Tea rooms, guest houses and private homes ask us for a traditional two-tier tea trolley with a pair of large spoked wheels. One person serves from it, pushing it between kitchen and table.

1. Volume: 500 a year, made in batches.
2. Each level takes a 600 x 300 mm serving tray lying flat, and carries 10 kg spread over it with less than 2 mm of sag.
3. Bottles 310 mm tall can be put on the lower level from the side.
4. Crockery stays on both levels when the trolley stops sharply.
5. The edge of the upper level is 600 to 740 mm above the floor, to suit a dining table. The handle is no higher than 850 mm and has 60 mm of knuckle room from the body.
6. Overall, at most 1,050 mm long and 650 mm wide. Empty, at most 14 kg.
7. With both levels loaded, it starts on a hard, level floor with a push of 25 N or less.
8. It can be turned right round inside a 1.8 m circle.
9. It crosses 10 mm door sills. The user may lift the handle end to help it over, fully loaded, and nothing may come off or work loose.
10. Loaded, it stays upright when tilted 10 degrees sideways. Either large wheel withstands a sideways push of 100 N at the floor.
11. It lives in heated rooms, from damp summers to dry winters. Spills are wiped up and must not run through or into the joints.
12. The large wheels come off with ordinary hand tools.
13. The look is traditional country furniture, in a dark finish.

The maker is a furniture works that machines solid timber and boards, turns, bends, veneers, upholsters and finishes. It has the usual trade suppliers for hardware, glass, plastics and machined or welded metal.

# The design

**Loads worked out from the brief**

I allow 12 kg for the trolley, so it weighs (12 + 20) x 9.81 = 314 N loaded, about 80 N a wheel. Three cases set the sizes:

- Sill: a wheel of radius R climbs a step h with a push of W√(2Rh − h²)/(R − h) at its axle.
- Lift: with the weight midway between the legs, raising the handle takes 314 x 305/749 = 128 N.
- Side push: 100 N at the tread of a 178 mm radius wheel puts 17.8 N m on its axle.

**Which wheels meet the sill first**

| Choice | Taken | Rejected | Why it loses |
|---|---|---|---|
| Wheel plan | 356 mm pair in front, 88 mm swivel casters under the handle | Casters all round | With 314 x 384/689 = 175 N on the front pair, a 10 mm sill needs 144 N; the large wheels need 61 N |
| | | Four large fixed wheels | They skid sideways in a tight turn |
| Large wheels' place | Outside the legs | Under the shelf | They rise 148 mm above the shelf |
| Wheel size | 356 mm | 450 mm | The rails rest on the axle, so the shelf rises 47 mm; with the tray's edge kept at 665 mm, the bottle opening falls from 348 to 301 mm |
| Bearing | Bronze bushes | Ball bearings | Bush friction is only 80 x 0.15 x 5/178 = 0.3 N a wheel |
| Rim | Two layers closed over the spokes | Solid felloes pushed on | Two tenons 60 degrees apart would be dragged 11.5 mm sideways over their 20 mm length |
| Trays | Plywood, glued in | Solid oak | 376 mm of oak moves about 4 mm for a 4% moisture change, so it needs loose grooves that let spills through |

The casters trail 29 mm and swivel fully. Each large wheel turns by itself, so the trolley pivots about the middle of the front axle. The farthest corner of the handle then sweeps a circle of 1.6 m.

Both casters have a wheel brake with a toe pedal. Without it only rolling friction, an estimated 10 N, would hold the parked trolley, and whoever leans on it could fall or be scalded by the tea. Pushed up to the table, the loaded trolley has 314 x 305/689 = 139 N on its casters. A level push of 45 N at the bar takes 45 x 746/689 = 49 N off them, and rubber on a dry floor holds about half of the rest: 0.5 x 90 = 45 N, still to be tested.

**Closing a rim over six spokes**

The hub is one piece, 58 mm across and 36 mm long. Six spokes fit it with 9.9 mm tenons, 16 mm long. The rim is 55 mm wide and 22 mm thick, in two 11 mm layers of three felloes. Each layer holds half of every spoke seat. The inner layer is turned 15 degrees, so no joint goes through the full thickness.

The side push bends the worst hub tenon with an estimated 4.7 N m, still to be tested. Over a 9.9 mm tenon that is 4,700/95 = 49 MPa, against about 95 MPa for oak.

**An axle that stays still**

The axle is one 12 mm square bar with 9.9 mm journals. Side push and wheel load give 17.8 + 1.8 = 19.6 N m at the journal's shoulder, or 19,600/95 = 206 MPa. Bright C45 yields above 400 MPa.

The square lies in a groove of an oak beam, flush under the rails, and cannot turn. Two screws a side go up into the rails, one of them through the axle. The journal is 0.8 mm longer than the inner washer and the hub with its bush flanges, so a tight dome nut leaves the wheel free.

**Trays and frame**

Both panels are 6 mm plywood, rebated to a 5 mm tongue that is glued into 5.2 mm grooves. Under 100 N spread over 376 x 696 mm, the panel sags 0.104 x 0.00038 x 376⁴/(6,000 x 6³) = 0.6 mm, and the long rails add 0.2 mm. The aprons stand 28 mm above the tray, the rails 10 mm above the shelf.

The aprons meet the legs in dry shoulders, where a spill on the tray could run in. A 4 mm bead of elastic sealant closes each one, up the inner corner from the tray and over the apron's top; it isn't in the model yet. For a 4% moisture change the apron's edges move 99 x 4/376/2 = 0.5 mm along the leg. That is 13% of the bead, and the sealant is a grade that takes 25%.

The legs are 42 mm square where boards join them and turned between. Aprons and rails are 22 mm thick, with two 8 x 35 mm dowels at each end. Corner blocks brace the aprons.

**A handle that can be lifted**

Two S-shaped arms hold the bar 68 mm behind the legs and 81 mm above the tray's edge. Lifted in the middle, the bar sees 64 x 178 = 11.4 N m beside its centre bead. There it is 20 mm thick: 11,400/785 = 15 MPa.

**Materials and processes at 500 a year**

| Pieces | Material | Process | What it asks of the shape |
|---|---|---|---|
| Legs | Oak | CNC turning from square stock, jig boring | Blocks keep the stock's section; holes from adjacent faces must miss each other |
| Aprons, rails | Oak | Sawing, routing, end boring | Edges and grooves to suit stock cutters; grooves clear of the dowels |
| Arms | Oak | Routing, boring | Flat foot, grain along the arm |
| Bar, spokes, hubs | Oak | Turning; hubs bored in a jig | Grain along the axis; wood left between the hub's holes |
| Felloes | Oak | Routing; tread trued after gluing | Half seats in the glue face |
| Panels | Plywood | Routing, good face down | Tongue thinner than the thinnest sheet |
| Corner blocks | Beech | Routing, drilling | Grain across the corner |
| Axle beam | Oak | Sawing, grooving, drilling | Straight groove |
| Axle | C45 steel | Turning and threading square bar, cross-drilling, blackening | Thread relief |

Oak suits the country look. It is stained dark walnut and varnished; the bar keeps its oak colour.

**Bought parts**

Four flanged bronze bushes, 10 x 13 x 16 mm; two casters with wheel brakes and grip-neck sockets; 36 beech dowels; 12 wood screws; washers, spring washers and M8 dome nuts; dark brown elastic sealant.

**Order of assembly**

1. Press the bushes into the hubs, glue in the spokes, then close the two felloe layers over them. True the tread about the bushes.
2. Glue up two side frames, each with its arm.
3. Glue the end rails to the shelf and the end aprons to the tray. Join both levels and the bar to one side, then close with the other. The aprons' shoulders stay dry, because oak glued 99 mm across its grain could split; their dowels hold them.
4. Fit the corner blocks, then screw on beam and axle. Run the sealant along the aprons' shoulders once the varnish is dry.
5. Fit washers, wheels and nuts, then sockets and casters.

**Check against the brief**

| Need | Verdict |
|---|---|
| 1. 500 a year | Met: routing, turning and jig boring in batches |
| 2. Tray space, sag | Met: 668 x 348 mm clear between the legs; 0.8 mm, or 1.0 mm with the thinnest sheet |
| 3. Bottles | Met: 348 mm between rail and apron, along the 460 mm behind each large wheel |
| 4. Crockery stays on | To be tested; the shelf's 10 mm lip is the doubtful one. If crockery rides over it, the rails must be made taller, for which the bottles leave 348 - 310 = 38 mm |
| 5. Heights, knuckle room | Met: edge 665 mm, handle 766 mm, about 86 mm clear |
| 6. Size, mass | Met: 948 x 561 mm; about 15 dm³ of wood x 0.7 + 1.2 kg of metal and casters = 12 kg, against 14 kg |
| 7. Starting push | To be tested; estimated at 10 N |
| 8. Turning | Met: 1.6 m |
| 9. Sills, lifting | Sills met: the large wheels climb with 0.35 x (175 + 86 x 568/689) = 86 N at the bar, and 128 N lifts the casters over. Bar strength met: 15 MPa against about 95 MPa; the handle's joints and the casters' grip in their sockets to be tested |
| 10. Tilt | Met: with the casters swung inward the half-track is 166 mm, so the centre of gravity would have to be 940 mm up |
| 10. Side push | To be tested; 49 MPa in the tenon, 206 MPa in the axle |
| 11. Damp, spills | Panels glued all round and varnished, the aprons' dry shoulders closed by an elastic bead that moves 13% of its width, where 25% is allowed; sealing to be tested |
| 12. Wheel removal | Met: one nut each, with a 13 mm spanner |
| 13. Look | Met: turned oak, dark stain |

I accept these weak spots:

- The wooden treads have no tyres, so they are noisier on tile and will wear.
- Three felloes to a layer leave short grain near their ends.
- Only 3.3 mm of wood separates the spoke holes at their inner ends.
- The bushes have just 0.1 mm of running clearance.
- A broken spoke means a new wheel.

Two hazards stay open:

- The braked trolley still slides under a level push above 45 N, or 17 N when empty, so it can't support someone unsteady. The large wheels need a brake as well, unless the buyer, who is still to be asked, rules out such use.
- The brakes lock the wheels but not the swivels, so a push toward the handle can shift the parked trolley 58 mm before they hold. Casters that lock wheel and swivel together must replace them.

design.py (build123d, millimetres) builds the pieces and their assembly, and ends with product, the parts list, where each made piece names the folder of its shop programs.

FILE: design.py
"""Two-tier oak tea trolley with two spoked wheels and two swivel casters."""
from math import cos, radians, sin, sqrt

from build123d import *


# Legs. Heights are measured from the floor; the wheels are in front, the handle at the rear.
LEG_X, LEG_Y = 355, 195  # half the distance between the legs, along and across
LEG, LEG_EDGE = 42, 3
LEG_TOP, BLOCK_BOTTOM, FOOT_END = 678, 161, 96
SWING, CROWN = 31, 11  # radius that clears the square, and the height of a domed end
CROWN_R = (SWING ** 2 + CROWN ** 2) / (2 * CROWN)
BELLY = (18.5, 425)  # radius and height of the baluster's widest place
COVE = 2  # radius in the corners of the turning
# Turned outlines rise as (radius, height, radius of the arc that leads there; a hollow is negative).
LEG_TURNING = [(SWING, 245, 0), (17, 256, 30), (18.5, 263, 8), (12.5, 271, -20), (12.5, 304, 24), (12.5, 338, 25),
               (*BELLY, 700), (11, 499, 400), (11.5, 529, 22), (11, 535, -8), (17, 547, 30), (16, 550, 0),
               (17.5, 560, 9), (SWING, 571, 30)]
FOOT_TURNING = [(12, FOOT_END, 0), (17, 130, 110), (15.5, 149, 110), (17, BLOCK_BOTTOM, 12),
                (SWING, BLOCK_BOTTOM + CROWN, 30)]

# Aprons, rails and panels
BOARD, SET_BACK = 22, 6  # thickness, and the step behind the leg's outer face
OFFSET = (LEG - BOARD) / 2 - SET_BACK
SIDE_Y, END_X = LEG_Y + OFFSET, LEG_X + OFFSET
LONG, SHORT = 2 * LEG_X - LEG, 2 * LEG_Y - LEG
APRON_TOP, APRON_H, APRON_EDGE, SCALLOP_EDGE = 665, 99, 6, 2
# Four narrow grooves (quirks) leave three reeds on the outer face.
QUIRKS, QUIRK_FIRST, REED_PITCH, QUIRK_W, QUIRK_DEPTH, REED_R = 4, 27, 13, 3, 4.5, 4
# Half of the scalloped edge, as (from the middle, below the top, corner radius)
LONG_SCALLOP = [(60, -77, 8), (73, -92, 18), (102, -92, 60), (142, -81, 80), (200, -100, 60), (253, -83, 70),
                (300, -APRON_H, 50)]
END_SCALLOP = [(30, -77, 8), (43, -92, 18), (68, -92, 50), (102, -83, 60), (145, -APRON_H, 50)]
RAIL_TOP, RAIL_H, RAIL_EDGE = 218, 34, 5
# The plywood panels are glued in all round, which seals the trays and braces the frame
PANEL, PANEL_GLUE, PANEL_LEAD, GROOVE_DEPTH, GROOVE_ROOM = 6, 0.2, 1, 5, 0.5
# A 6 mm sheet is 5.42 to 6.38 thick (EN 315), so its underside is rebated to a tongue, gauged from the good face
TONGUE, REBATE_W = 5, GROOVE_DEPTH
GROOVE_W = TONGUE + PANEL_GLUE
SHELF_DROP = 15  # underside of the shelf's tongue below the rail's top
TRAY_DROP = 33  # underside of the top panel's tongue below the apron's top

# Dowel joints: 8 x 35 beech dowels, two to a joint
DOWEL_D, DOWEL_L, GLUE_PLAY = 8, 35, 0.1
GLUE_ROOM = 1  # under the end of a dowel or tenon, so that it doesn't hold its joint open
DOWEL_HOLE = DOWEL_L / 2 + GLUE_ROOM
APRON_DOWELS, RAIL_DOWELS, ARM_DOWELS = (-17, -81), (-8, -26), (-5, -55)

# Corner blocks and 4 mm wood screws
BRACE_L, BRACE_W, BRACE_H, BRACE_WEB, BRACE_NOTCH, BRACE_R, BRACE_SCREW = 76, 15, 25, 46, 16, 6, 62
BRACE_DROP = 47  # below the apron's top, so that a screwdriver clears the panel
SCREW_D, SCREW_CLEAR, SCREW_PILOT, BRACE_SCREW_L, BEAM_SCREW_L = 4, 4.5, 2.8, 30, 45

# Handle. The arm's outline is (behind the leg, above the apron's top, corner radius).
ARM_OUTLINE = [(0, -97, 0), (4, -97, 5), (28, -52, 25), (23, -8, 50), (44, 26, 60), (69, 44, 25), (97, 86, 20),
               (63, 109, 20), (28, 53, 90), (8, 27, 40), (0, 7, 0)]
ARM_EDGE = 3
BAR_X, BAR_Z, BAR_SEAT = 68, 81, 20
BAR_TENON = 14
BAR_DEPTH, BAR_HALF = BAR_TENON + GLUE_ROOM, SIDE_Y - BOARD / 2 + BAR_TENON
BAR_END_R = (BAR_SEAT - GLUE_PLAY) / 2
# Half of the bar, from its middle bead outward
BAR_TURNING = [(10, 10, 18), (13.5, 34, 70), (BAR_END_R, BAR_HALF - BAR_TENON - 4, 3000), (BAR_END_R, BAR_HALF, 0)]

# Spoked wheels
WHEEL_R, RIM_W, RIM_T, TREAD_EDGE, RIM_EDGE = 178, 55, 22, 6, 3
RIM_R = WHEEL_R - RIM_W
SPOKES, FELLOES = 6, 3
SPOKE_ANGLES = [(i + 0.5) * 360 / SPOKES for i in range(SPOKES)]
FELLOE_ANGLES = [i * 360 / FELLOES for i in range(FELLOES)]
FELLOE_HALF = 180 / FELLOES
# The rim is glued up in two layers over the spokes' tenons. The inner layer is turned a little, so that
# each joint is a half lap and the grain of both layers still runs nearly the same way
FELLOE_T, LAP = RIM_T / 2, 15
AXLE_X, WHEEL_Y, FAR_WHEEL_TURN = -305, 240, 20
HUB_R, HUB_NOSE, HUB_DOME, HUB_EDGE = 29, 12, 6, 3
HUB_L = 36
SPOKE_SEAT, HUB_TENON, RIM_TENON, TENON_LEAD = 10, 16, 20, 1
TENON_R, SHOULDER_R, SPOKE_COVE = (SPOKE_SEAT - GLUE_PLAY) / 2, 6.5, 1.2
# Heights along a spoke are measured from the wheel's centre. Its shoulders bear on hub and rim, and centre the one in the other.
RIM_SHOULDER = sqrt(RIM_R ** 2 - SHOULDER_R ** 2)
SPOKE_TURNING = [(SHOULDER_R, HUB_R, 0), (8.5, 59, 300), (5, 68, 12), (5, 77, 5), (8.8, 86, 12), (SHOULDER_R, RIM_SHOULDER, 400)]

# Axle, bushes and beam
GRIP = 0.03  # oversize of metal that is pressed into wood
# Two oil-filled sintered bronze bushes to a hub: ISO 2795, flanged, 10 x 13 x 16
BUSH_BORE, BUSH_SEAT, BUSH_L, FLANGE_D, FLANGE_T, BUSH_LEAD, BUSH_EDGE = 10, 13, 16, 16, 1.5, 1, 0.3
# The axle is square between its journals: its flat carries the rails, and the beam's groove keeps it from turning.
AXLE_W, JOURNAL_D, END_PLAY = 12, BUSH_BORE - 0.1, 0.8
# Each end of the axle has a land that centres the outer washer, a relief, and M8 for a DIN 1587 dome nut, tightened to 6 N m.
THREAD_D, THREAD_PITCH, THREAD_LEAD, LAND, RELIEF_D, RELIEF_W, THREAD_L = 8, 1.25, 1, 2, 6.2, 2, 9.5
# Washers as (outside, bore, thickness): ISO 7089 M10, DIN 7349 M8, and DIN 137 M8, which locks the nut
INNER_WASHER, OUTER_WASHER, LOCK_WASHER = (20, 10.5, 2), (21, 8.4, 4), (16, 8.4, 0.5)
HUB_ROOM = HUB_L + 2 * FLANGE_T + END_PLAY
COLLAR_Y, JOURNAL_Y = WHEEL_Y - HUB_ROOM / 2 - INNER_WASHER[2], WHEEL_Y + HUB_ROOM / 2
THREAD_Y = JOURNAL_Y + LAND + RELIEF_W
BEAM_L, BEAM_W, BEAM_H, BEAM_EDGE, AXLE_PLAY = 434, 54, 25, 6, 0.2
BEAM_TOP, BEAM_FRONT = RAIL_TOP - RAIL_H, 20  # the front edge lies so far ahead of the axle
# Two screws go up into each rail, one through the axle and one behind it. With these out, beam and axle come off.
BEAM_SCREWS = (0, 20)

# Bought swivel casters
CASTER_R, CASTER_TRAIL, TYRE_W, DISC_R, FORK_W, FORK_T, FORK_TOP, PIN_D = 44, 29, 20, 35, 32, 2, 91, 6
FAR_CASTER_TURN = -90
PEDAL_REACH, PEDAL_W, PEDAL_R = 80, 20, 6  # the brake's pedal, from the stem's axis to its rounded tip
SOCKET_D, SOCKET_L, SOCKET_BORE, SOCKET_FLANGE, STEM_D = 9.5, 33, 38, 1, 8  # 3/8 inch grip-neck socket
# The socket's slit tip closes round a neck under the stem's head
STEM_PLAY, STEM_HEAD, NECK_D, NECK_L, TIP_L, SLIT_W, SLIT_L = 0.1, 4, 7, 2, 4, 1.5, 22

BASE = (Align.CENTER, Align.CENTER, Align.MIN)
TOP = (Align.CENTER, Align.CENTER, Align.MAX)
DOWN, UP = (0, 0, -1), (0, 0, 1)


def corner(sketch, x, y):
    return sketch.vertices().sort_by_distance((x, y, 0))[0]


def rounded(points):
    """A flat outline through (x, y, corner radius)."""
    with BuildSketch() as sketch:
        with BuildLine():
            Polyline([p[:2] for p in points], close=True)
        make_face()
        for x, y, radius in points:
            if radius:
                fillet(corner(sketch, x, y), radius)
    return sketch.sketch


def turning(points, cove):
    """The half section of a turned piece, with its corners eased."""
    with BuildSketch() as sketch:
        with BuildLine():
            curves = [RadiusArc(a[:2], b[:2], -b[2]) if b[2] else Line(a[:2], b[:2]) for a, b in zip(points, points[1:])]
            ends = [points[-1][:2], (0, points[-1][1]), (0, points[0][1]), points[0][:2]]
            Polyline(list(dict.fromkeys(ends)))
        make_face()
        for (r, z, _), a, b in zip(points[1:], curves, curves[1:]):
            if abs(a.tangent_at(Vector(r, z)).dot(b.tangent_at(Vector(r, z)))) < cos(radians(10)):
                fillet(corner(sketch, r, z), cove)
    return sketch.sketch


def hole(at, along, d, depth, countersink=0):
    return {"at": at, "along": along, "d": d, "depth": depth, "countersink": countersink}


def drill(holes):
    for h in holes:
        with Locations(Plane(h["at"], z_dir=h["along"])):
            Cylinder(h["d"] / 2, h["depth"], align=BASE, mode=Mode.SUBTRACT)
            if h["countersink"]:
                Cone(h["countersink"] / 2, 0, h["countersink"] / 2, align=BASE, mode=Mode.SUBTRACT)


def polar(radius, angle):
    return radius * cos(radians(angle)), radius * sin(radians(angle)), 0


def leg_section(hand=None):
    """Front legs end in a dome; the left and right rear legs have a turned foot."""
    dome = [(0, BLOCK_BOTTOM, 0), (SWING, BLOCK_BOTTOM + CROWN, CROWN_R)]
    head = [(SWING, LEG_TOP - CROWN, 0), (0, LEG_TOP, CROWN_R)]
    return turning((FOOT_TURNING if hand else dome) + LEG_TURNING + head, COVE)


def leg_holes(hand=None):
    heights = [APRON_TOP + z for z in APRON_DOWELS] + [RAIL_TOP + z for z in RAIL_DOWELS]
    holes = [hole((LEG / 2, -OFFSET, z), (-1, 0, 0), DOWEL_D, DOWEL_HOLE) for z in heights]
    holes += [hole((-OFFSET, LEG / 2, z), (0, -1, 0), DOWEL_D, DOWEL_HOLE) for z in heights]
    if hand:
        x, y, way = (-OFFSET, -LEG / 2, (0, 1, 0)) if hand == "left" else (-LEG / 2, -OFFSET, (1, 0, 0))
        holes += [hole((x, y, APRON_TOP + z), way, DOWEL_D, DOWEL_HOLE) for z in ARM_DOWELS]
        holes += [hole((0, 0, FOOT_END), UP, SOCKET_D, SOCKET_BORE)]
    return holes


def leg_body(hand=None):
    with BuildPart() as leg:
        with BuildSketch():
            RectangleRounded(LEG, LEG, LEG_EDGE)
        extrude(amount=LEG_TOP + CROWN)
        with BuildSketch(Plane.XZ):
            add(leg_section(hand))
        revolve(axis=Axis.Z, mode=Mode.INTERSECT)
        drill(leg_holes(hand))
    return leg.part


def make_front_leg():
    return leg_body()


def make_left_rear_leg():
    return leg_body("left")


def make_right_rear_leg():
    return leg_body("right")


def end_holes(length, heights):
    return [hole((s * length / 2, 0, z), (-s, 0, 0), DOWEL_D, DOWEL_HOLE) for s in (-1, 1) for z in heights]


def panel_groove(length, drop):
    with Locations((0, BOARD / 2, -drop)):
        Box(length, 2 * GROOVE_DEPTH, GROOVE_W, align=BASE, mode=Mode.SUBTRACT)


def apron_outline(length, scallop):
    half = scallop + [(length / 2, -APRON_H, 0), (length / 2, 0, 0)]
    return rounded(half + [(-x, z, r) for x, z, r in reversed(half)])


def apron_pilots(length):
    x = length / 2 + LEG / 2 + OFFSET - BOARD / 2 - BRACE_SCREW
    return [hole((s * x, BOARD / 2, -BRACE_DROP - BRACE_H / 2), (0, -1, 0), SCREW_PILOT, BRACE_SCREW_L - BRACE_W + 1)
            for s in (-1, 1)]


def apron_body(length, scallop):
    with BuildPart() as apron:
        with BuildSketch(Plane.XZ):
            add(apron_outline(length, scallop))
        extrude(amount=BOARD / 2, both=True)
        fillet(apron.edges().filter_by(Axis.X).group_by(Axis.Z)[-1], APRON_EDGE)
        fillet(apron.edges().filter_by(Plane.XZ).filter_by_position(Axis.Z, -APRON_H, -2 * APRON_H / 3), SCALLOP_EDGE)
        with Locations([(0, -BOARD / 2, -QUIRK_FIRST - i * REED_PITCH) for i in range(QUIRKS)]):
            Box(length, 2 * QUIRK_DEPTH, QUIRK_W, mode=Mode.SUBTRACT)
        reeds = apron.edges().filter_by(Axis.X).group_by(Axis.Y)[0]
        fillet(reeds.filter_by_position(Axis.Z, -QUIRK_FIRST - (QUIRKS - 1) * REED_PITCH - QUIRK_W, QUIRK_W - QUIRK_FIRST), REED_R)
        panel_groove(length, TRAY_DROP)
        drill(end_holes(length, APRON_DOWELS) + apron_pilots(length))
    return apron.part


def make_long_apron():
    return apron_body(LONG, LONG_SCALLOP)


def make_end_apron():
    return apron_body(SHORT, END_SCALLOP)


def rail_holes(length, beam=0):
    """beam is the end (-1 or 1) near which the axle beam is screwed on."""
    pilots = [hole((-beam * (AXLE_X + x), 0, -RAIL_H), UP, SCREW_PILOT, BEAM_SCREW_L - BEAM_H + 1) for x in BEAM_SCREWS]
    return end_holes(length, RAIL_DOWELS) + (pilots if beam else [])


def rail_body(length, beam=0):
    with BuildPart() as rail:
        Box(length, BOARD, RAIL_H, align=TOP)
        fillet(rail.edges().filter_by(Axis.X).group_by(Axis.Z)[-1], RAIL_EDGE)
        panel_groove(length, SHELF_DROP)
        drill(rail_holes(length, beam))
    return rail.part


def make_left_rail():
    return rail_body(LONG, -1)


def make_right_rail():
    return rail_body(LONG, 1)


def make_end_rail():
    return rail_body(SHORT)


def panel_outline(inset=0):
    reach, gap = GROOVE_DEPTH - GROOVE_ROOM - BOARD / 2 - inset, PANEL_GLUE + inset
    x, y = LONG / 2 - gap, SHORT / 2 - gap
    quarter = [(END_X + reach, y, 0), (x, y, LEG_EDGE + gap), (x, SIDE_Y + reach, 0)]
    half = quarter + [(-x, y, r) for x, y, r in reversed(quarter)]
    return rounded(half + [(-x, -y, r) for x, y, r in half])


def make_panel():
    """The underside of the tongue lies at z = 0."""
    with BuildPart() as panel:
        extrude(panel_outline(), TONGUE, dir=UP)
        chamfer(panel.edges().group_by(Axis.Z)[0], PANEL_LEAD)
        extrude(panel_outline(REBATE_W), PANEL - TONGUE, dir=DOWN)
    return panel.part


def brace_outline():
    """The corner of the aprons is the origin, and the grain runs across it, along x."""
    half = [(BRACE_NOTCH, 0, 0), (BRACE_L, 0, 0), (BRACE_L, BRACE_W, 0), (BRACE_WEB, BRACE_W, BRACE_R)]
    return rounded([(BRACE_NOTCH, BRACE_NOTCH, BRACE_R)] + half + [(y, x, r) for x, y, r in reversed(half)]).rotate(Axis.Z, 45)


def brace_holes():
    seats = [(Vector(BRACE_SCREW, BRACE_W, -BRACE_H / 2), Vector(0, -1)), (Vector(BRACE_W, BRACE_SCREW, -BRACE_H / 2), Vector(-1, 0))]
    return [hole(at.rotate(Axis.Z, 45), way.rotate(Axis.Z, 45), SCREW_CLEAR, BRACE_W + 2, 2 * SCREW_D) for at, way in seats]


def make_corner_block():
    with BuildPart() as block:
        extrude(brace_outline(), BRACE_H, dir=DOWN)
        drill(brace_holes())
    return block.part


def arm_holes():
    return [hole((0, 0, z), (1, 0, 0), DOWEL_D, DOWEL_HOLE) for z in ARM_DOWELS]


def arm_body(inner):
    """inner is the side (-1 or 1, in y) that takes the bar."""
    with BuildPart() as arm:
        with BuildSketch(Plane.XZ):
            add(rounded(ARM_OUTLINE))
        extrude(amount=BOARD / 2, both=True)
        fillet(arm.edges().filter_by(Plane.XZ).filter_by(lambda e: e.center().X > 0.1), ARM_EDGE)
        drill(arm_holes() + [hole((BAR_X, inner * BOARD / 2, BAR_Z), (0, -inner, 0), BAR_SEAT, BAR_DEPTH)])
    return arm.part


def make_left_arm():
    return arm_body(1)


def make_right_arm():
    return arm_body(-1)


def bar_section():
    arcs = [p[2] for p in BAR_TURNING[1:]] + [0]
    lower = [(r, -z, arc) for (r, z, _), arc in zip(BAR_TURNING, arcs)]
    return turning(lower[::-1] + BAR_TURNING, COVE)


def turned(section):
    with BuildPart() as piece:
        with BuildSketch(Plane.XZ):
            add(section)
        revolve(axis=Axis.Z)
    return piece.part


def make_handle_bar():
    return turned(bar_section())


def spoke_section():
    return turning(SPOKE_TURNING, SPOKE_COVE)


def make_spoke():
    with BuildPart() as spoke:
        with BuildSketch(Plane.XY.offset(HUB_R - HUB_TENON)):
            Circle(TENON_R)
        extrude(amount=RIM_R + RIM_TENON - HUB_R + HUB_TENON)
        chamfer(spoke.edges().sort_by(Axis.Z)[0], TENON_LEAD)
        add(turned(spoke_section()))
    return spoke.part


def seat_angles(lap):
    return [lap + s * SPOKE_ANGLES[0] for s in (-1, 1)]


def felloe_body(lap):
    """The glue face, with half of two spoke seats, lies at z = 0."""
    with BuildPart() as felloe:
        with BuildSketch(Plane.XZ.rotated((0, 0, -FELLOE_HALF))) as section:
            with Locations((RIM_R, 0)):
                Rectangle(RIM_W, FELLOE_T, align=Align.MIN)
            fillet(corner(section, WHEEL_R, FELLOE_T), TREAD_EDGE)
            fillet(corner(section, RIM_R, FELLOE_T), RIM_EDGE)
        revolve(axis=Axis.Z, revolution_arc=2 * FELLOE_HALF)
        with Locations([Rot(0, 0, a) * Pos(RIM_R + RIM_TENON + GLUE_ROOM, 0) for a in seat_angles(lap)]):
            Cylinder(SPOKE_SEAT / 2, RIM_W, rotation=(0, -90, 0), align=BASE, mode=Mode.SUBTRACT)
            Sphere(SPOKE_SEAT / 2, rotation=(0, -90, 0), mode=Mode.SUBTRACT)
    return felloe.part


def make_felloe():
    return felloe_body(0)


def make_inner_felloe():
    return felloe_body(LAP)


def hub_section():
    end, band = HUB_L / 2, HUB_L / 2 - HUB_DOME
    return turning([(HUB_NOSE, -end, 0), (HUB_R, -band, HUB_R), (HUB_R, band, 0), (HUB_NOSE, end, HUB_R)], HUB_EDGE)


def hub_holes():
    return [hole(polar(HUB_R, a), polar(-1, a), SPOKE_SEAT, HUB_TENON + GLUE_ROOM) for a in SPOKE_ANGLES]


def make_hub():
    with BuildPart() as hub:
        add(turned(hub_section()))
        Hole(BUSH_SEAT / 2)
        drill(hub_holes())
    return hub.part


def axle_holes():
    return [hole((0, AXLE_W / 2, s * SIDE_Y), (0, -1, 0), SCREW_CLEAR, AXLE_W + 2) for s in (-1, 1)]


def make_axle():
    with BuildPart() as axle:
        Cylinder(THREAD_D / 2, 2 * (THREAD_Y + THREAD_L))
        chamfer(axle.edges().filter_by(GeomType.CIRCLE), THREAD_LEAD)
        Cylinder(THREAD_D / 2, 2 * THREAD_Y, mode=Mode.SUBTRACT)
        Cylinder(RELIEF_D / 2, 2 * THREAD_Y)
        Cylinder(THREAD_D / 2, 2 * (JOURNAL_Y + LAND))
        Cylinder(JOURNAL_D / 2, 2 * JOURNAL_Y)
        Box(AXLE_W, AXLE_W, 2 * COLLAR_Y)
        drill(axle_holes())
    return axle.part


def beam_holes():
    return [hole((s * SIDE_Y, -x, -BEAM_H), UP, SCREW_CLEAR, BEAM_H + 2, 2 * SCREW_D) for s in (-1, 1) for x in BEAM_SCREWS]


def make_axle_beam():
    with BuildPart() as beam:
        with BuildSketch(Plane.YZ) as section:
            with Locations((BEAM_FRONT, 0)):
                Rectangle(BEAM_W, BEAM_H, align=Align.MAX)
            fillet(section.vertices().group_by(Axis.Y)[0], BEAM_EDGE)
            Rectangle(AXLE_W + AXLE_PLAY, 2 * AXLE_W, mode=Mode.SUBTRACT)
        extrude(amount=BEAM_L / 2, both=True)
        drill(beam_holes())
    return beam.part


# Bought parts

def make_dowel():
    # The dowel is 8 over its flutes and swells in the glue; it is drawn plain, less its glue line
    with BuildPart() as dowel:
        Cylinder((DOWEL_D - GLUE_PLAY) / 2, DOWEL_L)
        chamfer(dowel.edges().filter_by(GeomType.CIRCLE), 1)
    return dowel.part


def make_screw(d, length):
    return turned(rounded([(0, 0, 0), (0, -length, 0), (d / 2, 1.2 * d - length, 0), (d / 2, -d / 2, 0), (d, 0, 0)]))


def make_washer(outside, bore, thickness):
    with BuildPart() as washer:
        Cylinder(outside / 2, thickness, align=BASE)
        Hole(bore / 2)
    return washer.part


def make_bush():
    """The flange lies on the hub at z = 0. The chamfer at its bore leads the wheel over the journal's shoulder."""
    with BuildPart() as bush:
        Cylinder(FLANGE_D / 2, FLANGE_T, align=BASE)
        Cylinder((BUSH_SEAT + GRIP) / 2, BUSH_L - FLANGE_T, align=TOP)
        Hole(BUSH_BORE / 2)
        chamfer(bush.edges().group_by(Axis.Z)[0], BUSH_EDGE)
        chamfer(bush.edges().group_by(Axis.Z)[-1].sort_by(SortBy.RADIUS)[0], BUSH_LEAD)
    return bush.part

def make_dome_nut():
    with BuildPart() as nut:
        with BuildSketch():
            RegularPolygon(13 / 2, 6, major_radius=False)
        extrude(amount=6.4)
        add(turned(rounded([(0, 0, 0), (6.15, 0, 0), (6.15, 16, 6), (0, 16, 0)])))
        drill([hole((0, 0, 0), UP, THREAD_D, 9.6)])
    return nut.part


def make_caster_socket():
    outside, bore, tip = (SOCKET_D + GRIP) / 2, (STEM_D + STEM_PLAY) / 2, (NECK_D + STEM_PLAY) / 2
    with BuildPart() as socket:
        add(turned(rounded([(bore, 0, 0), (outside, 0, 0), (outside, SOCKET_L - TIP_L, 0), (tip + outside - bore, SOCKET_L, 0),
                            (tip, SOCKET_L, 0), (bore, SOCKET_L - TIP_L, 0)])))
        with Locations((0, 0, -SOCKET_FLANGE)):
            add(make_washer(2 * SOCKET_D, 2 * bore, SOCKET_FLANGE))
        with Locations([Pos(0, 0, SOCKET_L) * Rot(0, 0, a) for a in (0, 90)]):
            Box(2 * SOCKET_D, SLIT_W, SLIT_L, align=TOP, mode=Mode.SUBTRACT)
    return socket.part

def make_caster_stem():
    r, neck, z = STEM_D / 2, NECK_D / 2, FOOT_END - FORK_TOP + SOCKET_L
    with BuildPart() as stem:
        Cylinder(FORK_W / 2 - 1, FOOT_END - SOCKET_FLANGE - FORK_TOP, align=BASE)
        fillet(stem.edges().filter_by(GeomType.CIRCLE), 1.5)
        add(turned(rounded([(0, 0, 0), (r, 0, 0), (r, z - TIP_L - NECK_L, 0), (neck, z - NECK_L, 0), (neck, z, 0),
                            (r, z + r - neck, 0), (r, z + STEM_HEAD, 2.5), (0, z + STEM_HEAD, 0)])))
    return stem.part


def make_caster_fork():
    """The origin is on the floor under the stem; the wheel trails toward -x."""
    r, x = FORK_W / 2, -CASTER_TRAIL
    with BuildPart() as fork:
        with BuildSketch():
            with Locations((x, 0)):
                SlotCenterToCenter(2 * CASTER_TRAIL, FORK_W)
        extrude(amount=FORK_TOP)
        offset(amount=-FORK_T, openings=fork.faces().sort_by(Axis.Z)[0])
        with BuildSketch(Plane.XZ):
            add(rounded([(r + 1, FORK_TOP, 0), (1 - r, FORK_TOP, 0), (-r - 1, 68, 25), (x - 13, CASTER_R - 1, 8),
                         (x + 1, CASTER_R - 13, 8), (r + 1, 69, 0)]))
        extrude(amount=FORK_W, both=True, mode=Mode.INTERSECT)
        # The brake's pedal is drawn released, in one with the fork. It passes over the tyre
        with BuildSketch(Plane.XZ):
            add(rounded([(6 - r, FORK_TOP, 0), (-r, FORK_TOP, 0), (-r - 10, FORK_TOP + FORK_T, 0),
                         (-PEDAL_REACH, FORK_TOP + FORK_T, 0), (-PEDAL_REACH, FORK_TOP, 0), (-r - 10, FORK_TOP, 0),
                         (-r, FORK_TOP - FORK_T, 0), (6 - r, FORK_TOP - FORK_T, 0)]))
        extrude(amount=PEDAL_W / 2, both=True)
        fillet(fork.edges().filter_by(Axis.Z).group_by(Axis.X)[0], PEDAL_R)
        with Locations(Pos(x, 0, CASTER_R) * Rot(90, 0, 0)):
            Cylinder(PIN_D / 2, FORK_W)
            with Locations((0, 0, r + 0.75), (0, 0, -r - 0.75)):
                Cylinder(PIN_D - 1.5, 1.5)
    return fork.part


def make_caster_wheel():
    w, bore = FORK_W / 2 - FORK_T - 0.5, PIN_D / 2 + 0.05
    half = [(bore, w, 0), (16, w, 35), (26, 7, 1), (29, 9.5, 3), (DISC_R, 8.5, 0)]
    return turned(rounded(half + [(r, -z, f) for r, z, f in reversed(half)]))


def make_caster_tyre():
    w = TYRE_W / 2
    return turned(rounded([(DISC_R, -w, 1), (CASTER_R, -w, 7.5), (CASTER_R, w, 7.5), (DISC_R, w, 1)]))


if __name__ == "__main__":
    SIDES = (-1, 1)  # left and right, for whoever pushes
    front_leg, long_apron, end_apron = make_front_leg(), make_long_apron(), make_end_apron()
    end_rail, panel, corner_block, dowel = make_end_rail(), make_panel(), make_corner_block(), make_dowel()
    felloe, inner_felloe, spoke, hub = make_felloe(), make_inner_felloe(), make_spoke(), make_hub()
    bush, dome_nut = make_bush(), make_dome_nut()
    block_screw, beam_screw = make_screw(SCREW_D, BRACE_SCREW_L), make_screw(SCREW_D, BEAM_SCREW_L)
    inner_washer, outer_washer, lock_washer = make_washer(*INNER_WASHER), make_washer(*OUTER_WASHER), make_washer(*LOCK_WASHER)
    socket, stem, fork = make_caster_socket(), make_caster_stem(), make_caster_fork()
    caster_wheel, tyre = make_caster_wheel(), make_caster_tyre()

    # Each dowel: the leg, the piece that it joins to it, its place, and the way it points out of the leg
    dowels = []
    for n, s, hand in ((1, -1, "Left"), (2, 1, "Right")):
        for m, e, leg in ((1, -1, f"Front leg-{n}"), (2, 1, f"{hand} rear leg-1")):
            for side, end, top, drops in ((f"Long apron-{n}", f"End apron-{m}", APRON_TOP, APRON_DOWELS),
                                          (f"{hand} rail-1", f"End rail-{m}", RAIL_TOP, RAIL_DOWELS)):
                dowels += [(leg, side, (e * LONG / 2, s * SIDE_Y, top + z), (-e, 0, 0)) for z in drops]
                dowels += [(leg, end, (e * END_X, s * SHORT / 2, top + z), (0, -s, 0)) for z in drops]
        dowels += [(leg, f"{hand} arm-1", (LEG_X + LEG / 2, s * SIDE_Y, APRON_TOP + z), (1, 0, 0)) for z in ARM_DOWELS]

    BAR_MIDDLE = (LEG_X + LEG / 2 + BAR_X, 0, APRON_TOP + BAR_Z)
    CORNERS = [(-1, -1, -45), (1, -1, 45), (1, 1, 135), (-1, 1, -135)]
    blocks = [Pos(e * (END_X - BOARD / 2), s * (SIDE_Y - BOARD / 2), APRON_TOP - BRACE_DROP) * Rot(0, 0, a) for e, s, a in CORNERS]
    block_screws = [b * Plane(h["at"], z_dir=-h["along"]).location for b in blocks for h in brace_holes()]
    outward = [Pos(AXLE_X, 0, WHEEL_R) * Rot(-90 * s, 0, 0) for s in SIDES]
    wheels = [o * Pos(0, 0, WHEEL_Y) * Rot(0, 0, a) for o, a in zip(outward, (0, FAR_WHEEL_TURN))]
    casters = [Pos(LEG_X, s * LEG_Y) * Rot(0, 0, a) for s, a in zip(SIDES, (0, FAR_CASTER_TURN))]
    rollers = [c * Pos(-CASTER_TRAIL, 0, CASTER_R) * Rot(-90, 0, 0) for c in casters]

    assembly = Compound(children=[
        Pos(-LEG_X, -LEG_Y) * front_leg,  # Front leg-1
        Pos(-LEG_X, LEG_Y) * Rot(0, 0, -90) * front_leg,  # Front leg-2
        Pos(LEG_X, -LEG_Y) * Rot(0, 0, 90) * make_left_rear_leg(),  # Left rear leg-1
        Pos(LEG_X, LEG_Y) * Rot(0, 0, 180) * make_right_rear_leg(),  # Right rear leg-1
        *[Rot(0, 0, a) * Pos(0, -SIDE_Y, APRON_TOP) * long_apron for a in (0, 180)],  # Long apron
        *[Rot(0, 0, a) * Pos(0, -END_X, APRON_TOP) * end_apron for a in (-90, 90)],  # End apron
        Pos(0, -SIDE_Y, RAIL_TOP) * make_left_rail(),  # Left rail-1
        Pos(0, SIDE_Y, RAIL_TOP) * Rot(0, 0, 180) * make_right_rail(),  # Right rail-1
        *[Rot(0, 0, a) * Pos(0, -END_X, RAIL_TOP) * end_rail for a in (-90, 90)],  # End rail
        *[Pos(0, 0, z) * panel for z in (RAIL_TOP - SHELF_DROP, APRON_TOP - TRAY_DROP)],  # Panel
        *[place * corner_block for place in blocks],  # Corner block
        *[place * block_screw for place in block_screws],  # Block screw
        Pos(LEG_X + LEG / 2, -SIDE_Y, APRON_TOP) * make_left_arm(),  # Left arm-1
        Pos(LEG_X + LEG / 2, SIDE_Y, APRON_TOP) * make_right_arm(),  # Right arm-1
        Pos(BAR_MIDDLE) * Rot(90, 0, 0) * make_handle_bar(),  # Handle bar-1
        *[Plane(at, z_dir=way).location * dowel for _, _, at, way in dowels],  # Dowel
        Pos(AXLE_X, 0, BEAM_TOP) * Rot(0, 0, 90) * make_axle_beam(),  # Axle beam-1
        *[Pos(AXLE_X + x, s * SIDE_Y, BEAM_TOP - BEAM_H) * Rot(180, 0, 0) * beam_screw for s in SIDES for x in BEAM_SCREWS],  # Beam screw
        outward[0] * make_axle(),  # Axle-1
        *[w * Rot(0, 0, a) * felloe for w in wheels for a in FELLOE_ANGLES],  # Felloe
        *[w * Rot(0, 0, a + LAP) * Rot(180, 0, 0) * inner_felloe for w in wheels for a in FELLOE_ANGLES],  # Inner felloe
        *[w * Rot(0, 0, a) * Rot(0, 90, 0) * spoke for w in wheels for a in SPOKE_ANGLES],  # Spoke
        *[w * hub for w in wheels],  # Hub
        *[w * Rot(a, 0, 0) * Pos(0, 0, HUB_L / 2) * bush for w in wheels for a in (0, 180)],  # Bush
        *[o * Pos(0, 0, COLLAR_Y) * inner_washer for o in outward],  # Inner washer
        *[o * Pos(0, 0, JOURNAL_Y) * outer_washer for o in outward],  # Outer washer
        *[o * Pos(0, 0, JOURNAL_Y + OUTER_WASHER[2]) * lock_washer for o in outward],  # Lock washer
        *[o * Pos(0, 0, JOURNAL_Y + OUTER_WASHER[2] + LOCK_WASHER[2]) * dome_nut for o in outward],  # Dome nut
        *[c * Pos(0, 0, FOOT_END) * socket for c in casters],  # Caster socket
        *[c * Pos(0, 0, FORK_TOP) * stem for c in casters],  # Caster stem
        *[c * fork for c in casters],  # Caster fork
        *[r * caster_wheel for r in rollers],  # Caster wheel
        *[r * tyre for r in rollers],  # Caster tyre
    ])

    def put(copies, way, travel):
        return {"put": copies, "from": list(way), "travel": travel}

    def copies(name, n, count):
        """The nth set of a piece's copies."""
        return [f"{name}-{(n - 1) * count + i + 1}" for i in range(count)]

    def dowels_of(leg, way):
        return [f"Dowel-{i}" for i, d in enumerate(dowels, 1) if d[0] == leg and d[3] == way]

    def side_frame(n, hand):
        front, rear, back = f"Front leg-{n}", f"{hand} rear leg-1", (1, 0, 0)
        return {"group": f"{hand} side", "steps": [
            {"put": [front]}, put(dowels_of(front, back), back, 30), put([f"Long apron-{n}", f"{hand} rail-1"], back, 40),
            put(dowels_of(rear, (-1, 0, 0)), back, 30), put([rear], back, 40),
            put(dowels_of(rear, back), back, 30), put([f"{hand} arm-1"], back, 40)]}

    def level(name, panel, end):
        """The end pieces go squarely onto the panel's tongues, so that no glued groove is wiped along its length."""
        return {"group": name, "steps": [{"put": [panel]}, *[put([f"{end}-{m}"], (e, 0, 0), 30) for m, e in ((1, -1), (2, 1))]]}

    def wheel_steps(n):
        """Once its glue has set, the wheel is trued on a pin through its bushes."""
        place, out = wheels[n - 1], Vector(0, SIDES[n - 1], 0)
        return {"group": f"wheel {n}", "steps": [
            {"put": [f"Hub-{n}"]}, *[put([name], side, 30) for name, side in zip(copies("Bush", n, 2), (out, -out))],
            *[put([name], (place * Pos(polar(1, a))).position - place.position, 30)
              for name, a in zip(copies("Spoke", n, SPOKES), SPOKE_ANGLES)],
            *[put([name], side, 40) for layer, side in (("Inner felloe", -out), ("Felloe", out)) for name in copies(layer, n, FELLOES)]]}

    ACROSS = (0, 1, 0)
    order = [side_frame(1, "Left"), side_frame(2, "Right"), {"put": ["@Left side"]},
             put(dowels_of("Front leg-1", ACROSS) + dowels_of("Left rear leg-1", ACROSS), ACROSS, 30),
             level("shelf", "Panel-1", "End rail"), put(["@shelf"], ACROSS, 40),
             level("tray", "Panel-2", "End apron"), put(["@tray"], ACROSS, 40), put(["Handle bar-1"], ACROSS, 40),
             put(dowels_of("Front leg-2", (0, -1, 0)) + dowels_of("Right rear leg-1", (0, -1, 0)), ACROSS, 30),
             put(["@Right side"], ACROSS, 60),
             *[{"put": [f"Corner block-{i}"], "path": [(-e * 60, -s * 60, 0), (0, 0, -120), (0, s * 220, 0)]}
               for i, (e, s, _) in enumerate(CORNERS, 1)],
             *[{"put": [f"Block screw-{i}"], "path": [p.z_axis.direction * 40, (0, 0, -120), (0, 1.5 * p.position.Y, 0)]}
               for i, p in enumerate(block_screws, 1)],
             {"group": "axle", "steps": [{"put": ["Axle beam-1"]}, put(["Axle-1"], UP, 30)]},
             put(["@axle"], DOWN, 60), put(copies("Beam screw", 1, 2 * len(BEAM_SCREWS)), DOWN, 60)]
    joins = [[f"Dowel-{i}", piece, "glue"] for i, d in enumerate(dowels, 1) for piece in d[:2]]
    # An apron is held by its glued dowels, 64 apart. Its shoulders stay dry: oak that is glued over more than 75 across its grain splits.
    # A bead of elastic sealant, which isn't drawn, closes them on the tray's side.
    joins += [[leg, piece, "glue"] for leg, piece in dict.fromkeys(d[:2] for d in dowels) if "apron" not in piece]
    joins += [[name, piece, "glue"] for name, edge in (("Panel-1", "rail"), ("Panel-2", "apron"))
              for piece in dict.fromkeys(piece for d in dowels if edge in d[1] for piece in d[:2])]
    joins += [[f"Corner block-{i}", f"{apron}-{1 + (k > 0)}", "glue"]
              for i, (e, s, _) in enumerate(CORNERS, 1) for apron, k in (("End apron", e), ("Long apron", s))]
    bodies, joints, rolling = {"frame": []}, [], []
    for n, s, hand in ((1, -1, "Left"), (2, 1, "Right")):
        layers = outer, inner = copies("Felloe", n, FELLOES), copies("Inner felloe", n, FELLOES)
        spokes, bushes = copies("Spoke", n, SPOKES), copies("Bush", n, 2)
        wheel, swivel, roller = (f"{hand.lower()} {name}" for name in ("wheel", "swivel", "roller"))
        out = (0, s, 0)
        order += [wheel_steps(n), put([f"Inner washer-{n}"], out, 60), put([f"@wheel {n}"], out, 70),
                  *[put([f"{name}-{n}"], out, 30) for name in ("Outer washer", "Lock washer", "Dome nut")],
                  put([f"Caster socket-{n}"], DOWN, 50),
                  put([f"Caster {part}-{n}" for part in ("stem", "fork", "wheel", "tyre")], DOWN, 50)]
        joins += [["Handle bar-1", f"{hand} arm-1", "glue"], *[[name, f"Hub-{n}", "press"] for name in bushes],
                  # The socket is driven in, and the teeth of its flange bite into the foot
                  [f"Caster socket-{n}", f"{hand} rear leg-1", "press"], [f"Caster stem-{n}", f"Caster socket-{n}", "snap"]]
        joins += [[name, layer[i - 1], "glue"] for layer in layers for i, name in enumerate(layer)]
        joins += [[name, inner[i - k], "glue"] for i, name in enumerate(outer) for k in (0, 1)]
        joins += [[name, seat, "glue"] for i, name in enumerate(spokes)
                  for seat in (f"Hub-{n}", *[layer[(i + 1) // 2 % FELLOES] for layer in layers])]
        bodies |= {wheel: outer + inner + spokes + bushes + [f"Hub-{n}"], swivel: [f"Caster fork-{n}"],
                   roller: [f"Caster wheel-{n}", f"Caster tyre-{n}"]}
        joints += [{"name": wheel, "type": "hinge", "on": "frame", "moves": wheel, "at": wheels[n - 1].position, "axis": ACROSS},
                   {"name": swivel, "type": "hinge", "on": "frame", "moves": swivel, "at": (LEG_X, s * LEG_Y, FORK_TOP), "axis": UP},
                   {"name": roller, "type": "hinge", "on": swivel, "moves": roller, "at": rollers[n - 1].position,
                    "axis": rollers[n - 1].z_axis.direction}]
        rolling += [[wheel, *outer, *inner], [roller, f"Caster tyre-{n}"]]

    def made(name, material, finish):
        return {"folder": name.lower().replace(" ", "_"), "material": material, "finish": finish}

    # The frame and the two wheels are each glued, sanded, stained and varnished whole; the coat is listed piece by piece
    STAIN = "dark walnut stain"
    CASTER = "swivel caster with wheel brake, 88 mm wheel, 8 mm grip-neck stem, 25 kg"
    OAK = ["Front leg", "Left rear leg", "Right rear leg", "Long apron", "End apron", "Left rail", "Right rail", "End rail",
           "Left arm", "Right arm", "Axle beam", "Felloe", "Inner felloe", "Spoke", "Hub"]
    product = {
        "name": "Oak tea trolley", "yearly": 500,
        "pieces": {
            **{name: made(name, "oak", STAIN) for name in OAK},
            "Handle bar": made("Handle bar", "oak", "oak"),
            "Panel": made("Panel", "plywood", STAIN),
            "Corner block": made("Corner block", "beech", "beech"),
            "Axle": {**made("Axle", "steel C45", "blackened steel"), "threads": [
                {"male": True, "d": THREAD_D, "pitch": THREAD_PITCH, "from": (0, 0, s * THREAD_Y),
                 "to": (0, 0, s * (THREAD_Y + THREAD_L))} for s in SIDES]},
            "Bush": {"bought": f"oil-filled flanged bush {BUSH_BORE} x {BUSH_SEAT} x {BUSH_L}, chamfered bore", "material": "sintered bronze",
                     "finish": "bronze", "grams": 6},
            "Dowel": {"bought": f"fluted beech dowel {DOWEL_D} x {DOWEL_L}", "material": "beech", "finish": "beech", "grams": 1.2},
            "Block screw": {"bought": f"WOOD {SCREW_D}x{BRACE_SCREW_L}"},
            "Beam screw": {"bought": f"WOOD {SCREW_D}x{BEAM_SCREW_L}"},
            "Inner washer": {"bought": "ISO7089 M10"},
            "Outer washer": {"bought": "thick washer DIN 7349 8.4 x 21 x 4", "material": "steel", "finish": "blackened steel", "grams": 9},
            "Lock washer": {"bought": "DIN137 M8"},
            "Dome nut": {"bought": "DIN1587 M8", "finish": "chrome"},
            "Caster socket": {"bought": f"toothed grip-neck caster socket {SOCKET_D} x {SOCKET_L}", "material": "steel", "finish": "zinc steel",
                              "grams": 6},
            "Caster stem": {"bought": CASTER, "material": "steel", "finish": "blackened steel", "grams": 30},
            "Caster fork": {"bought": CASTER, "material": "steel", "finish": "#54402f bronze", "grams": 90},
            "Caster wheel": {"bought": CASTER, "material": "steel", "finish": "#6a4630 bronze", "grams": 80},
            "Caster tyre": {"bought": CASTER, "material": "rubber", "finish": "black rubber", "grams": 45}},
        "bodies": bodies, "joins": joins, "joints": joints, "order": order,
        "rolls": {"along": [-1, 0, 0], "wheels": rolling},
        "carries": [{"on": ["Panel-1"], "newtons": 100}, {"on": ["Panel-2"], "newtons": 100}],
        "show": [{"move": {"left swivel": 180, "right swivel": -90}, "seconds": 1},
                 {"move": {"roll": 600}, "seconds": 2},
                 {"move": {"left swivel": 0, "right swivel": 90}, "seconds": 1},
                 {"move": {"roll": 0}, "seconds": 2}],
        "spec": {"size": [950, 560, 770], "grams": 12000}}
